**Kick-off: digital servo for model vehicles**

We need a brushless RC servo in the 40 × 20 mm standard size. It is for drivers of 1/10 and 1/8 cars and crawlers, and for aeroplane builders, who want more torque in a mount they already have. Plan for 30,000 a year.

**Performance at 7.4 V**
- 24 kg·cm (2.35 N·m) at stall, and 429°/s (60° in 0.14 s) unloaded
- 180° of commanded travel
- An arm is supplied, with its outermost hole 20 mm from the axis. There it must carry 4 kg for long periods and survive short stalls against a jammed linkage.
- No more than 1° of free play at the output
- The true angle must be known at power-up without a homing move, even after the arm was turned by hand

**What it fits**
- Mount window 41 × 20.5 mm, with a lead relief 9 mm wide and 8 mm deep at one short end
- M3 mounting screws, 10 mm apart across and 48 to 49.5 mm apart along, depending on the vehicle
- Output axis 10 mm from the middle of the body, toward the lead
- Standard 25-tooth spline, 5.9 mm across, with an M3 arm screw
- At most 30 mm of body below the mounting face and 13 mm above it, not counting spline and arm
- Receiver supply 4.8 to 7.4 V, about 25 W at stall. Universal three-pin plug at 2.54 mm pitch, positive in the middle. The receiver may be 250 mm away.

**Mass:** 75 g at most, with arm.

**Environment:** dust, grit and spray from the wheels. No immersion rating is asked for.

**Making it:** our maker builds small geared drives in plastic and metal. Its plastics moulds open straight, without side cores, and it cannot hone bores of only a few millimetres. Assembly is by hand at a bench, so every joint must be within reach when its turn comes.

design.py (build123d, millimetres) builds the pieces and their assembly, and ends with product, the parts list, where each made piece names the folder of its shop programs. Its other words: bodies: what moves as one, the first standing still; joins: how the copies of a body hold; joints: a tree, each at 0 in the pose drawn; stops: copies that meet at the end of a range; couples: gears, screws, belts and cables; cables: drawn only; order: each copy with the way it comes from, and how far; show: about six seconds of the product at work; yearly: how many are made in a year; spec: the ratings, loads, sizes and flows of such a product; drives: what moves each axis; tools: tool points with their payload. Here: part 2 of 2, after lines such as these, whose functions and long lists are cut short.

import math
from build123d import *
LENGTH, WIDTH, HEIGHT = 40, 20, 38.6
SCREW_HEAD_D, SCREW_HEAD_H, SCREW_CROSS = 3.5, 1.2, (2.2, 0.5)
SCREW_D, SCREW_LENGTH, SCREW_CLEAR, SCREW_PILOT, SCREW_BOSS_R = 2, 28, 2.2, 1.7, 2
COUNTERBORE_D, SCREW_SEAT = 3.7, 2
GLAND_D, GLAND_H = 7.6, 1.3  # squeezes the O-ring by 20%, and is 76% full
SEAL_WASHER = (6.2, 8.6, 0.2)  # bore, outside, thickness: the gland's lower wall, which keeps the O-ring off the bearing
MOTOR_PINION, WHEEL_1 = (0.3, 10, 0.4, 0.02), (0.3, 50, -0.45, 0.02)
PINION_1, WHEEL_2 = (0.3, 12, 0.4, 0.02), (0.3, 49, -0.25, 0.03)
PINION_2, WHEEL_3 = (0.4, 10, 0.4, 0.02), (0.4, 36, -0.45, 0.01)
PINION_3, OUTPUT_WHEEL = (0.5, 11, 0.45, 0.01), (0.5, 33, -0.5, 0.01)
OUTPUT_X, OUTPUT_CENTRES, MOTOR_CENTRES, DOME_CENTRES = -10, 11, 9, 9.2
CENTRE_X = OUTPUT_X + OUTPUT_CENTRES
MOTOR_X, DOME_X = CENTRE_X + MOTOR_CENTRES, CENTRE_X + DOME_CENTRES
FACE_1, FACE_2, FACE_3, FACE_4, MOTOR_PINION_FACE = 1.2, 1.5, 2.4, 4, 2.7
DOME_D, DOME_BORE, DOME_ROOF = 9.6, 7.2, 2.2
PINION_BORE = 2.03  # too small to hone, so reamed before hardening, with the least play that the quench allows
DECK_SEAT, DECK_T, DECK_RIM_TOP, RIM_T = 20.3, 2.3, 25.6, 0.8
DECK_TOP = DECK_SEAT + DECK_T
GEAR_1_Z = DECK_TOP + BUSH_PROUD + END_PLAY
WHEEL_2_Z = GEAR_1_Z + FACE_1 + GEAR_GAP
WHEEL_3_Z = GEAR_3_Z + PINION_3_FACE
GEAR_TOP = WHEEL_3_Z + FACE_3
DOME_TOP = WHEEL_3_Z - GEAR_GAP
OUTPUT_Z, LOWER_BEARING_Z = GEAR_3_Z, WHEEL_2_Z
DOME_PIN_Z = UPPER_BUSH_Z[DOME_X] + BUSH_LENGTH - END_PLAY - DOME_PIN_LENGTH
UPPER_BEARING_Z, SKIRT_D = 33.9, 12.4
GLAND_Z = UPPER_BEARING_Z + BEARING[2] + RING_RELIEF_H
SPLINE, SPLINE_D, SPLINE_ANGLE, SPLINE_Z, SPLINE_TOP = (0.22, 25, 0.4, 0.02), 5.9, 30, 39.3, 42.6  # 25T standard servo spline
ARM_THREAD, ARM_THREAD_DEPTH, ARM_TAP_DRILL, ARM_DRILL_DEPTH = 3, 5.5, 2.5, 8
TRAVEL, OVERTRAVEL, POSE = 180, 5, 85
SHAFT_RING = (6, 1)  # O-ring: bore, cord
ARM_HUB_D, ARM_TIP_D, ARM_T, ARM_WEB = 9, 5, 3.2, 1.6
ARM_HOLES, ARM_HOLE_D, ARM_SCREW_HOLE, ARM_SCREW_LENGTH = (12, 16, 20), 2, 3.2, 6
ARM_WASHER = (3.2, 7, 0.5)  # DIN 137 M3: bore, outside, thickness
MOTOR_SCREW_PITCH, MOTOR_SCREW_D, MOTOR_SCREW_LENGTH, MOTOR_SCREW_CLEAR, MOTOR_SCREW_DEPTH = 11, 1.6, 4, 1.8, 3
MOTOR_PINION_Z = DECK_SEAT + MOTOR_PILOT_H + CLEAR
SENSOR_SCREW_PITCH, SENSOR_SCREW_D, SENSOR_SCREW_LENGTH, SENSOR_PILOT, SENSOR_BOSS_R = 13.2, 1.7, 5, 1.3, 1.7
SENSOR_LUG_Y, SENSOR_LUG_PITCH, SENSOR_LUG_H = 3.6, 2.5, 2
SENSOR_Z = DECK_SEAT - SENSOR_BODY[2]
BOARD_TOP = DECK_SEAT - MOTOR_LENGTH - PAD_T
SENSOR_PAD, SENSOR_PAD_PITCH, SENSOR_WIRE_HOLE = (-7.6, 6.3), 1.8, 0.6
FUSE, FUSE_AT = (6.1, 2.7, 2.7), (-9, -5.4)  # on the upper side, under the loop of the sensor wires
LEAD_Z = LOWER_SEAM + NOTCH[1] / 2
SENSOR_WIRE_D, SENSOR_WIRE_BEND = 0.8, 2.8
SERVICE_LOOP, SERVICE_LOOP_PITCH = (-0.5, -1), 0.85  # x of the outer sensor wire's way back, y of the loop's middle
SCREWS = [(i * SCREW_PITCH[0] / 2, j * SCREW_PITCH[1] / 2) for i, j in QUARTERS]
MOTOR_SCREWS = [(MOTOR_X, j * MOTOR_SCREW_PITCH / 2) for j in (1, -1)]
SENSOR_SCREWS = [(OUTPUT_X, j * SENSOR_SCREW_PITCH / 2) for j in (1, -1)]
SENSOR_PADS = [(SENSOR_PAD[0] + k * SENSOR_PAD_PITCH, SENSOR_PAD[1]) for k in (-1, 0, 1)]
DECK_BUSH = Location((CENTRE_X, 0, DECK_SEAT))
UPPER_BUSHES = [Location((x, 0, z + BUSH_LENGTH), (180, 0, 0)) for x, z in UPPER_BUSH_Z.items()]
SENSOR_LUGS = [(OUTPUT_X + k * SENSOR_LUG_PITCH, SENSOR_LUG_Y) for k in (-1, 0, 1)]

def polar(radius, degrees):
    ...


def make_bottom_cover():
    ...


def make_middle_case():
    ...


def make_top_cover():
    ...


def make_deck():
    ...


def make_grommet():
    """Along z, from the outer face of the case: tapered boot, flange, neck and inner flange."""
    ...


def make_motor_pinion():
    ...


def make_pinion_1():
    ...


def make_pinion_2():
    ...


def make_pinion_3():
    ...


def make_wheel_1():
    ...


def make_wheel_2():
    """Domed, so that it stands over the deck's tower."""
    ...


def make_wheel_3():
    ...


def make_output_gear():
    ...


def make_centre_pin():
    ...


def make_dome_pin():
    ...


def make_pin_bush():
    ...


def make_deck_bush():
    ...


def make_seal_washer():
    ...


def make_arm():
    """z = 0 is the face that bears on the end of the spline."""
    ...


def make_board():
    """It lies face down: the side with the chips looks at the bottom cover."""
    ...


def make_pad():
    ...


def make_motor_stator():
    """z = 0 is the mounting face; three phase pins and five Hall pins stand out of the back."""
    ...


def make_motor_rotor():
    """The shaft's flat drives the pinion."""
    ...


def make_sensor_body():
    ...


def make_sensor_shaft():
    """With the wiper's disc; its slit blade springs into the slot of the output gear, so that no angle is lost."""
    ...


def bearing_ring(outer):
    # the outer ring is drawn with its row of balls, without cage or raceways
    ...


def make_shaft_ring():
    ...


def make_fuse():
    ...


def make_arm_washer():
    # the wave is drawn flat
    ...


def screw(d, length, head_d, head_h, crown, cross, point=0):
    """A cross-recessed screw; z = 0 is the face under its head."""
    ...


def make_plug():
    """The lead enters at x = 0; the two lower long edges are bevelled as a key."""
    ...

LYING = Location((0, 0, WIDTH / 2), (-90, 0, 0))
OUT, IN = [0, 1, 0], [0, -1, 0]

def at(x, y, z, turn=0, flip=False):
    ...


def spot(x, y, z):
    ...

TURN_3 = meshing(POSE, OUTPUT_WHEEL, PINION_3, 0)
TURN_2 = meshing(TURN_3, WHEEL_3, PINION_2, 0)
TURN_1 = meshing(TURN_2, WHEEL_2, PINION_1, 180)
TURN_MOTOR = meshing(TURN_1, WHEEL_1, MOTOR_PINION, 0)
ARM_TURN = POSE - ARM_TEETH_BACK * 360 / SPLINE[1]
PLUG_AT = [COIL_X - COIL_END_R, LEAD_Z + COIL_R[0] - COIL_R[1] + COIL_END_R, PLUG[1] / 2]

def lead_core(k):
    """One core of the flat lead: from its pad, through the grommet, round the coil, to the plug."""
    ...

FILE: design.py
def sensor_wire(k, finish):
    """Long enough to solder with the board held outside the case; it is then stowed in a loop round the board's capacitor."""
    (lug_x, lug_y), (pad_x, pad_y), bend = SENSOR_LUGS[k], SENSOR_PADS[-1 - k], SENSOR_WIRE_BEND
    back_x, loop_y = SERVICE_LOOP[0] - k * SERVICE_LOOP_PITCH, SERVICE_LOOP[1]
    lug_z, radius = SENSOR_Z - SENSOR_LUG_H, (back_x - lug_x) / 2
    loop_z, drop_z = lug_z - bend, BOARD_TOP + bend + (k + 1) * SENSOR_PAD_PITCH * 0.8
    way = [((lug_x, lug_y, lug_z), (0, 0, -1)), ((lug_x, lug_y - bend, loop_z), (0, -1, 0)), ((lug_x, loop_y, loop_z), (0, -1, 0)),
           ((lug_x + radius, loop_y - radius, loop_z), (1, 0, 0)), ((back_x, loop_y, loop_z), (0, 1, 0)), ((back_x, pad_y - bend, drop_z), (0, 1, 0)),
           ((back_x - bend, pad_y, drop_z), (-1, 0, 0)), ((pad_x, pad_y, drop_z - bend), (0, 0, -1)), ((pad_x, pad_y, BOARD_TOP), (0, 0, -1))]
    return {"d": SENSOR_WIRE_D, "finish": finish, "through": [["case", spot(*p), [dx, dz, -dy]] for p, (dx, dy, dz) in way]}


if __name__ == "__main__":
    pin_bush = make_pin_bush()
    case_screw = screw(SCREW_D, SCREW_LENGTH, SCREW_HEAD_D, SCREW_HEAD_H, 0.25, SCREW_CROSS)
    motor_screw = screw(MOTOR_SCREW_D, MOTOR_SCREW_LENGTH, 3.2, 1.3, 0.6, (1.8, 0.4))
    sensor_screw = screw(SENSOR_SCREW_D, SENSOR_SCREW_LENGTH, 3.2, 1.4, 0.6, (1.9, 0.4), point=1.3)
    arm_screw = screw(ARM_THREAD, ARM_SCREW_LENGTH, 5.6, 2.4, 1.2, (3.2, 0.7))
    inner_ring, outer_ring = bearing_ring(False), bearing_ring(True)
    assembly = Compound(children=[
        at(0, 0, 0) * make_middle_case(),  # Middle case-1
        at(0, 0, 0) * make_bottom_cover(),  # Bottom cover-1
        at(0, 0, 0) * make_top_cover(),  # Top cover-1
        at(0, 0, 0) * make_deck(),  # Gear deck-1
        *[at(x, y, SCREW_SEAT, flip=True) * case_screw for x, y in SCREWS],  # Case screw
        at(-LENGTH / 2, 0, LEAD_Z) * Rot(0, -90, 90) * make_grommet(),  # Grommet-1
        LYING * DECK_BUSH * make_deck_bush(),  # Deck bush-1
        *[LYING * place * pin_bush for place in UPPER_BUSHES],  # Pin bush
        at(CENTRE_X, 0, DECK_SEAT) * make_centre_pin(),  # Centre pin-1
        at(DOME_X, 0, DOME_PIN_Z) * make_dome_pin(),  # Dome pin-1
        at(MOTOR_X, 0, DECK_SEAT) * make_motor_stator(),  # Motor stator-1
        at(MOTOR_X, 0, DECK_SEAT, TURN_MOTOR) * make_motor_rotor(),  # Motor rotor-1
        *[at(x, y, DECK_TOP) * motor_screw for x, y in MOTOR_SCREWS],  # Motor screw
        at(MOTOR_X, 0, MOTOR_PINION_Z, TURN_MOTOR) * make_motor_pinion(),  # Motor pinion-1
        at(CENTRE_X, 0, GEAR_1_Z, TURN_1) * make_wheel_1(),  # First wheel-1
        at(CENTRE_X, 0, GEAR_1_Z, TURN_1) * make_pinion_1(),  # First pinion-1
        at(DOME_X, 0, WHEEL_2_Z, TURN_2) * make_wheel_2(),  # Domed wheel-1
        at(DOME_X, 0, DOME_TOP - DOME_ROOF, TURN_2) * make_pinion_2(),  # Second pinion-1
        at(CENTRE_X, 0, GEAR_TOP, TURN_3, flip=True) * make_wheel_3(),  # Third wheel-1
        at(CENTRE_X, 0, GEAR_TOP, TURN_3, flip=True) * make_pinion_3(),  # Third pinion-1
        at(OUTPUT_X, 0, OUTPUT_Z, POSE) * make_output_gear(),  # Output gear-1
        *[at(OUTPUT_X, 0, z) * inner_ring for z in (LOWER_BEARING_Z, UPPER_BEARING_Z)],  # Bearing inner ring
        *[at(OUTPUT_X, 0, z) * outer_ring for z in (LOWER_BEARING_Z, UPPER_BEARING_Z)],  # Bearing outer ring
        at(OUTPUT_X, 0, GLAND_Z - SEAL_WASHER[2]) * make_seal_washer(),  # Seal washer-1
        at(OUTPUT_X, 0, GLAND_Z + GLAND_H / 2) * make_shaft_ring(),  # Shaft O-ring-1
        at(OUTPUT_X, 0, SENSOR_Z) * make_sensor_body(),  # Potentiometer-1
        at(OUTPUT_X, 0, SENSOR_Z, POSE) * make_sensor_shaft(),  # Potentiometer shaft-1
        *[at(x, y, SENSOR_Z, flip=True) * sensor_screw for x, y in SENSOR_SCREWS],  # Sensor screw
        at(MOTOR_X, 0, BOARD_TOP) * make_pad(),  # Insulating pad-1
        at(0, 0, BOARD_TOP, flip=True) * make_board(),  # Control board-1
        at(*FUSE_AT, BOARD_TOP) * make_fuse(),  # Fuse-1
        at(OUTPUT_X, 0, SPLINE_TOP, ARM_TURN) * make_arm(),  # Arm-1
        at(OUTPUT_X, 0, SPLINE_TOP + ARM_WEB) * make_arm_washer(),  # Arm washer-1
        at(OUTPUT_X, 0, SPLINE_TOP + ARM_WEB + ARM_WASHER[2], ARM_TURN) * arm_screw,  # Arm screw-1
        Location(Plane(PLUG_AT, x_dir=OUT, z_dir=(1, 0, 0))) * make_plug(),  # Plug-1
    ])


def made(folder, material, finish):
    return {"folder": folder, "material": material, "finish": finish}


def hinge(name, x, z, **more):
    return {"name": name, "type": "hinge", "on": "case", "moves": name, "at": spot(x, 0, z), "axis": OUT, **more}


def stage(follower, driver, small, large, between):
    return {"follows": follower, "drive": driver, "ratio": -large[1] / small[1], "between": between}


def put(way, travel, *copies):
    return {"put": list(copies), "from": way, "travel": travel}


def greased(step, where):
    return {**step, "grease": f"{GREASE}: {where}"}


def sized(step):
    return {**step, "ream": f"the soft stub's bore to {PINION_BORE} again, from its open end; then gauge the whole bore"}


def group(name, first, *steps):
    return {"group": name, "steps": [{"put": first}, *steps]}


NYLON, GEAR_STEEL, BRASS, PIN_STEEL = "PA6-GF30", "case-hardening steel 16MnCr5", "brass C360", "bearing steel 100Cr6"
BLACK = "#24272b plastic"
MOTOR = "brushless motor 17 x 16 with Hall sensors and flatted shaft, 7.4 V 3.5 A 16000 rpm"
SENSOR = "servo potentiometer 5 kOhm, 220 degrees, with slit shaft"
MR106 = "ball bearing MR106 6x10x2.5, greased"
GREASE = "synthetic gear grease with PTFE and MoS2, NLGI 2, safe on nylon and NBR"  # 0.3 g a servo
RANGE = [-TRAVEL / 2 - POSE, TRAVEL / 2 - POSE]
STOPS = [RANGE[0] - OVERTRAVEL, RANGE[1] + OVERTRAVEL]
STALL = 2.35  # N m, 24 kg cm
ARM_REACH = polar(ARM_HOLES[-1], ARM_TURN)
ARM_TIP = spot(OUTPUT_X + ARM_REACH[0], ARM_REACH[1], SPLINE_TOP)

product = {
    "name": "Brushless digital servo, 24 kg cm",
    "yearly": 30000,
    "pieces": {
        "Bottom cover": made("bottom_cover", NYLON, BLACK),
        "Middle case": made("middle_case", "aluminium 6063-T6", "#d8323e anodised aluminium"),
        "Top cover": made("top_cover", NYLON, BLACK),
        "Gear deck": made("gear_deck", NYLON, BLACK),
        "Grommet": made("grommet", "rubber NBR", "black rubber"),
        "Pin bush": made("pin_bush", BRASS, "brass"),
        "Deck bush": made("deck_bush", BRASS, "brass"),
        "Seal washer": made("seal_washer", "PET", "white plastic"),
        "Centre pin": made("centre_pin", PIN_STEEL, "steel"),
        "Dome pin": made("dome_pin", PIN_STEEL, "steel"),
        "Motor pinion": made("motor_pinion", BRASS, "brass"),
        "First wheel": made("first_wheel", BRASS, "brass"),
        "First pinion": made("first_pinion", GEAR_STEEL, "steel"),
        "Domed wheel": made("domed_wheel", GEAR_STEEL, "steel"),
        "Second pinion": made("second_pinion", GEAR_STEEL, "steel"),
        "Third wheel": made("third_wheel", GEAR_STEEL, "steel"),
        "Third pinion": made("third_pinion", GEAR_STEEL, "steel"),
        "Output gear": {**made("output_gear", GEAR_STEEL, "steel"), "threads": [
            {"male": False, "d": ARM_THREAD, "pitch": 0.5, "from": [0, 0, SPLINE_TOP - OUTPUT_Z], "to": [0, 0, SPLINE_TOP - OUTPUT_Z - ARM_THREAD_DEPTH]}]},
        "Arm": made("arm", NYLON, BLACK),
        "Insulating pad": made("insulating_pad", "silicone", "grey rubber"),
        "Control board": made("control_board", "FR4", "green"),
        "Motor stator": {"bought": MOTOR, "material": "steel", "finish": "steel", "grams": 14, "threads": [
            {"male": False, "d": MOTOR_SCREW_D, "pitch": 0.35, "from": [0, y, 0], "to": [0, y, -MOTOR_SCREW_DEPTH]} for _, y in MOTOR_SCREWS]},
        "Motor rotor": {"bought": MOTOR, "material": "steel", "finish": "steel", "grams": 3.1},
        "Potentiometer": {"bought": SENSOR, "material": "PBT-GF30", "finish": "#2b4a6f plastic", "grams": 1.2},
        "Potentiometer shaft": {"bought": SENSOR, "material": "brass", "finish": "brass", "grams": 0.7},
        "Bearing inner ring": {"bought": MR106, "material": PIN_STEEL, "finish": "steel", "grams": 0.15},
        "Bearing outer ring": {"bought": MR106, "material": PIN_STEEL, "finish": "steel", "grams": 0.4},
        "Case screw": {"bought": "thread-forming cross-head screw M2x28", "material": "steel", "finish": "blackened steel", "grams": 0.6, "threads": [
            {"male": True, "d": SCREW_D, "pitch": -0.4, "from": [0, 0, 8 - SCREW_LENGTH], "to": [0, 0, -SCREW_LENGTH]}]},
        "Motor screw": {"bought": f"ISO7045 M{MOTOR_SCREW_D}x{MOTOR_SCREW_LENGTH}"},
        "Sensor screw": {"bought": f"TAPPING {SENSOR_SCREW_D}x{SENSOR_SCREW_LENGTH}"},
        "Arm screw": {"bought": f"ISO7045 M{ARM_THREAD}x{ARM_SCREW_LENGTH}", "finish": "blackened steel"},
        "Arm washer": {"bought": f"DIN137 M{ARM_THREAD}", "finish": "blackened steel"},
        "Shaft O-ring": {"bought": f"ORING {SHAFT_RING[0]}x{SHAFT_RING[1]}", "material": "rubber NBR"},
        "Fuse": {"bought": "fast surface-mount fuse 5 A, 6.1x2.7x2.7, at most 0.02 ohm, breaks 300 A at 32 V DC", "material": "ceramic", "finish": "white plastic", "grams": 0.1},
        "Plug": {"bought": "universal servo plug, 3 contacts 2.54 mm, 7.4 V 3.5 A, crimped to a 22 AWG lead", "material": "PA6", "finish": "black plastic", "grams": 0.5},
    },
    "bodies": {
        "case": ["Middle case-1"],
        "output": ["Output gear-1", "Bearing outer ring-1", "Bearing inner ring-2", "Potentiometer shaft-1", "Arm-1", "Arm washer-1", "Arm screw-1"],
        "third gear": ["Third wheel-1", "Third pinion-1"],
        "second gear": ["Domed wheel-1", "Second pinion-1"],
        "first gear": ["First wheel-1", "First pinion-1"],
        "rotor": ["Motor rotor-1", "Motor pinion-1"],
    },
    "joins": [
        ["Deck bush-1", "Gear deck-1", "overmould"], ["Dome pin-1", "Gear deck-1", "overmould"],
        ["Pin bush-1", "Top cover-1", "overmould"], ["Pin bush-2", "Top cover-1", "overmould"],
        ["Centre pin-1", "Deck bush-1", "press"],
        ["Motor pinion-1", "Motor rotor-1", "glue"],  # the flat drives it; retaining compound keeps it on
        ["First pinion-1", "First wheel-1", "press"], ["Second pinion-1", "Domed wheel-1", "press"], ["Third pinion-1", "Third wheel-1", "press"],
        ["Bearing outer ring-1", "Output gear-1", "press"], ["Bearing outer ring-2", "Top cover-1", "press"],
        ["Potentiometer shaft-1", "Output gear-1", "press"],  # held by the spring of its slit blade, and pushed on by finger
        *([f"Motor screw-{n}", "Motor stator-1", "glue"] for n in (1, 2)),  # removable thread lock
        ["Control board-1", "Motor stator-1", "solder"],
        ["Fuse-1", "Control board-1", "solder"],
        ["Insulating pad-1", "Motor stator-1", "glue"],  # the pad is self-adhesive
    ],
    "joints": [
        hinge("output", OUTPUT_X, UPPER_BEARING_Z, range=RANGE),
        hinge("third gear", CENTRE_X, WHEEL_3_Z),
        hinge("second gear", DOME_X, DOME_TOP),
        hinge("first gear", CENTRE_X, GEAR_1_Z + FACE_1),
        hinge("rotor", MOTOR_X, DECK_SEAT),
    ],
    "stops": [{"joint": "output", "at": end, "between": ["Output gear-1", "Top cover-1"]} for end in STOPS],
    # 5 x 4.08 x 3.6 x 3 = 220.5 to 1
    "couples": [
        stage("third gear", "output", PINION_3, OUTPUT_WHEEL, ["Third pinion-1", "Output gear-1"]),
        stage("second gear", "third gear", PINION_2, WHEEL_3, ["Second pinion-1", "Third wheel-1"]),
        stage("first gear", "second gear", PINION_1, WHEEL_2, ["First pinion-1", "Domed wheel-1"]),
        stage("rotor", "first gear", MOTOR_PINION, WHEEL_1, ["Motor pinion-1", "First wheel-1"]),
    ],
    # At 7.4 V the motor (2 ohms, 4.3 mN m an ampere) gives 16000 rpm free and 14.7 mN m stalled.
    # Greased (friction 0.1), teeth and pins pass on 76%: 2.47 N m, less 2% for lead and fuse, and 435 degrees a second at the output.
    # A third of stall is asked to last, but the middle case, as heat sink, then runs some 70 K above the air, which is too hot to touch. The firmware, which cuts a longer stall back, is left out
    "drives": [{"joint": "output", "by": ["Motor stator-1", "Motor rotor-1"], "rated": 0.8, "peak": STALL, "speed": 429, "brake": False}],
    "tools": [{"on": "Arm-1", "at": ARM_TIP, "payload_kg": 4}],  # the lasting load; it stalls at 12 kg
    # Rails:  VBAT  4.8 to 7.4 V, 3.5 A at stall, from the receiver through the plug and the 22 AWG lead to J1 (pulse, plus, ground) and 5 A fuse F1.
    #         +3V3  about 20 mA, from regulator U2, for controller U1, the Hall sensors and the potentiometer.
    # Motor:  three half bridges (Q1 to Q6, 20 V or more, over 10 A) feed its phase pins, soldered into J2; its Hall pins, soldered into J3, reach U1.
    #         Drivers U3 to U5, on VBAT, push and pull all six gates; U1 switches them at 20 kHz with 0.6 us of dead time.
    # Sensor: three wires from the potentiometer's lugs to the pads RV1, and on to U1's converter.
    # There is no brake or stop button: taking the receiver's supply away stops the servo. Of the parts on the board only F1 is drawn.
    "cables": [*(lead_core(k) for k in (-1, 0, 1)), *(sensor_wire(k, f"{c} plastic") for k, c in enumerate(("black", "white", "red")))],
    "order": [
        # Each gear's bore is sized last: the press closes it in the stub, which is reamed again once the wheel is on.
        group("first gear", ["First wheel-1"], sized(put(OUT, 5, "First pinion-1"))),
        group("second gear", ["Domed wheel-1"], sized(put(OUT, 5, "Second pinion-1"))),
        group("third gear", ["Third wheel-1"], sized(put(IN, 5, "Third pinion-1"))),
        group("motor", ["Motor stator-1", "Motor rotor-1"], put(OUT, 5, "Motor pinion-1")),
        group("output", ["Output gear-1"], put(IN, 5, "Bearing inner ring-1", "Bearing outer ring-1")),
        group("deck", ["Gear deck-1"],
              put(OUT, 10, "Deck bush-1", "Dome pin-1"),
              greased(put([0, 0, 1], 20, "@first gear"), "bore, both ends and teeth"),
              put(OUT, 16, "Centre pin-1"),
              put(IN, 10, "@motor"),
              put(OUT, 20, "Motor screw-1", "Motor screw-2"),
              # the three sensor wires are soldered to the potentiometer's lugs beforehand
              put(IN, 18, "Potentiometer-1", "Potentiometer shaft-1"),
              put(IN, 20, "Sensor screw-1", "Sensor screw-2")),
        group("cover", ["Top cover-1"],
              put(IN, 15, "Pin bush-1", "Pin bush-2"),
              greased(put(IN, 16, "Shaft O-ring-1"), "all over"),
              put(IN, 16, "Seal washer-1"),
              put(IN, 16, "Bearing inner ring-2", "Bearing outer ring-2")),
        # The lead is threaded through the grommet and bonded in over its 8.6 mm with cyanoacrylate, which holds some 80 N; then it is soldered to the board.
        group("board", ["Control board-1"], put(OUT, 10, "Fuse-1"), put([-1, 0, 0], 10, "Grommet-1")),
        {"put": ["Middle case-1"]},
        put(OUT, 25, "@deck"),
        greased(put(OUT, 15, "@second gear"), "pin, both ends and teeth"),
        # The sensor's shaft is first set by its resistance to the middle of its track, and the output goes on at neutral.
        greased(put(OUT, 8, "@output"), "teeth"),
        greased(put(OUT, 18, "@third gear"), "pin, both ends and teeth"),
        put(OUT, 22, "@cover"),
        put(IN, 8, "Insulating pad-1"),
        # The sensor wires are soldered to the board while it is held 20 mm out of the case; then it goes on the motor's pins, and the grommet into its notch.
        put(IN, 10, "@board"),
        put(IN, 10, "Bottom cover-1"),
        put(IN, 32, *(f"Case screw-{n}" for n in range(1, 5))),
        put(OUT, 8, "Arm-1"),
        put(OUT, 5, "Arm washer-1"),
        put(OUT, 10, "Arm screw-1"),
        put([0, 0, 1], 25, "Plug-1"),
    ],
    "show": [
        {"move": {"output": RANGE[0] + 5}, "seconds": 1.6},
        {"move": {"output": -POSE}, "seconds": 1},
        {"move": {"output": 45 - POSE}, "seconds": 0.7},
        {"move": {"output": -45 - POSE}, "seconds": 1.1},
        {"move": {"output": 0}, "seconds": 1.6},
    ],
    "spec": {
        "grams": 71, "volts": 7.4, "watts": 25,
        "mates": [["Output gear-1", f"M{ARM_THREAD}"]],
        "loads": [{"joint": "output", "newton_metres": STALL},
                  {"on": "Arm-1", "newtons": round(1000 * STALL / ARM_HOLES[-1]), "way": [0, 0, -1], "at": ARM_TIP}],
    },
}
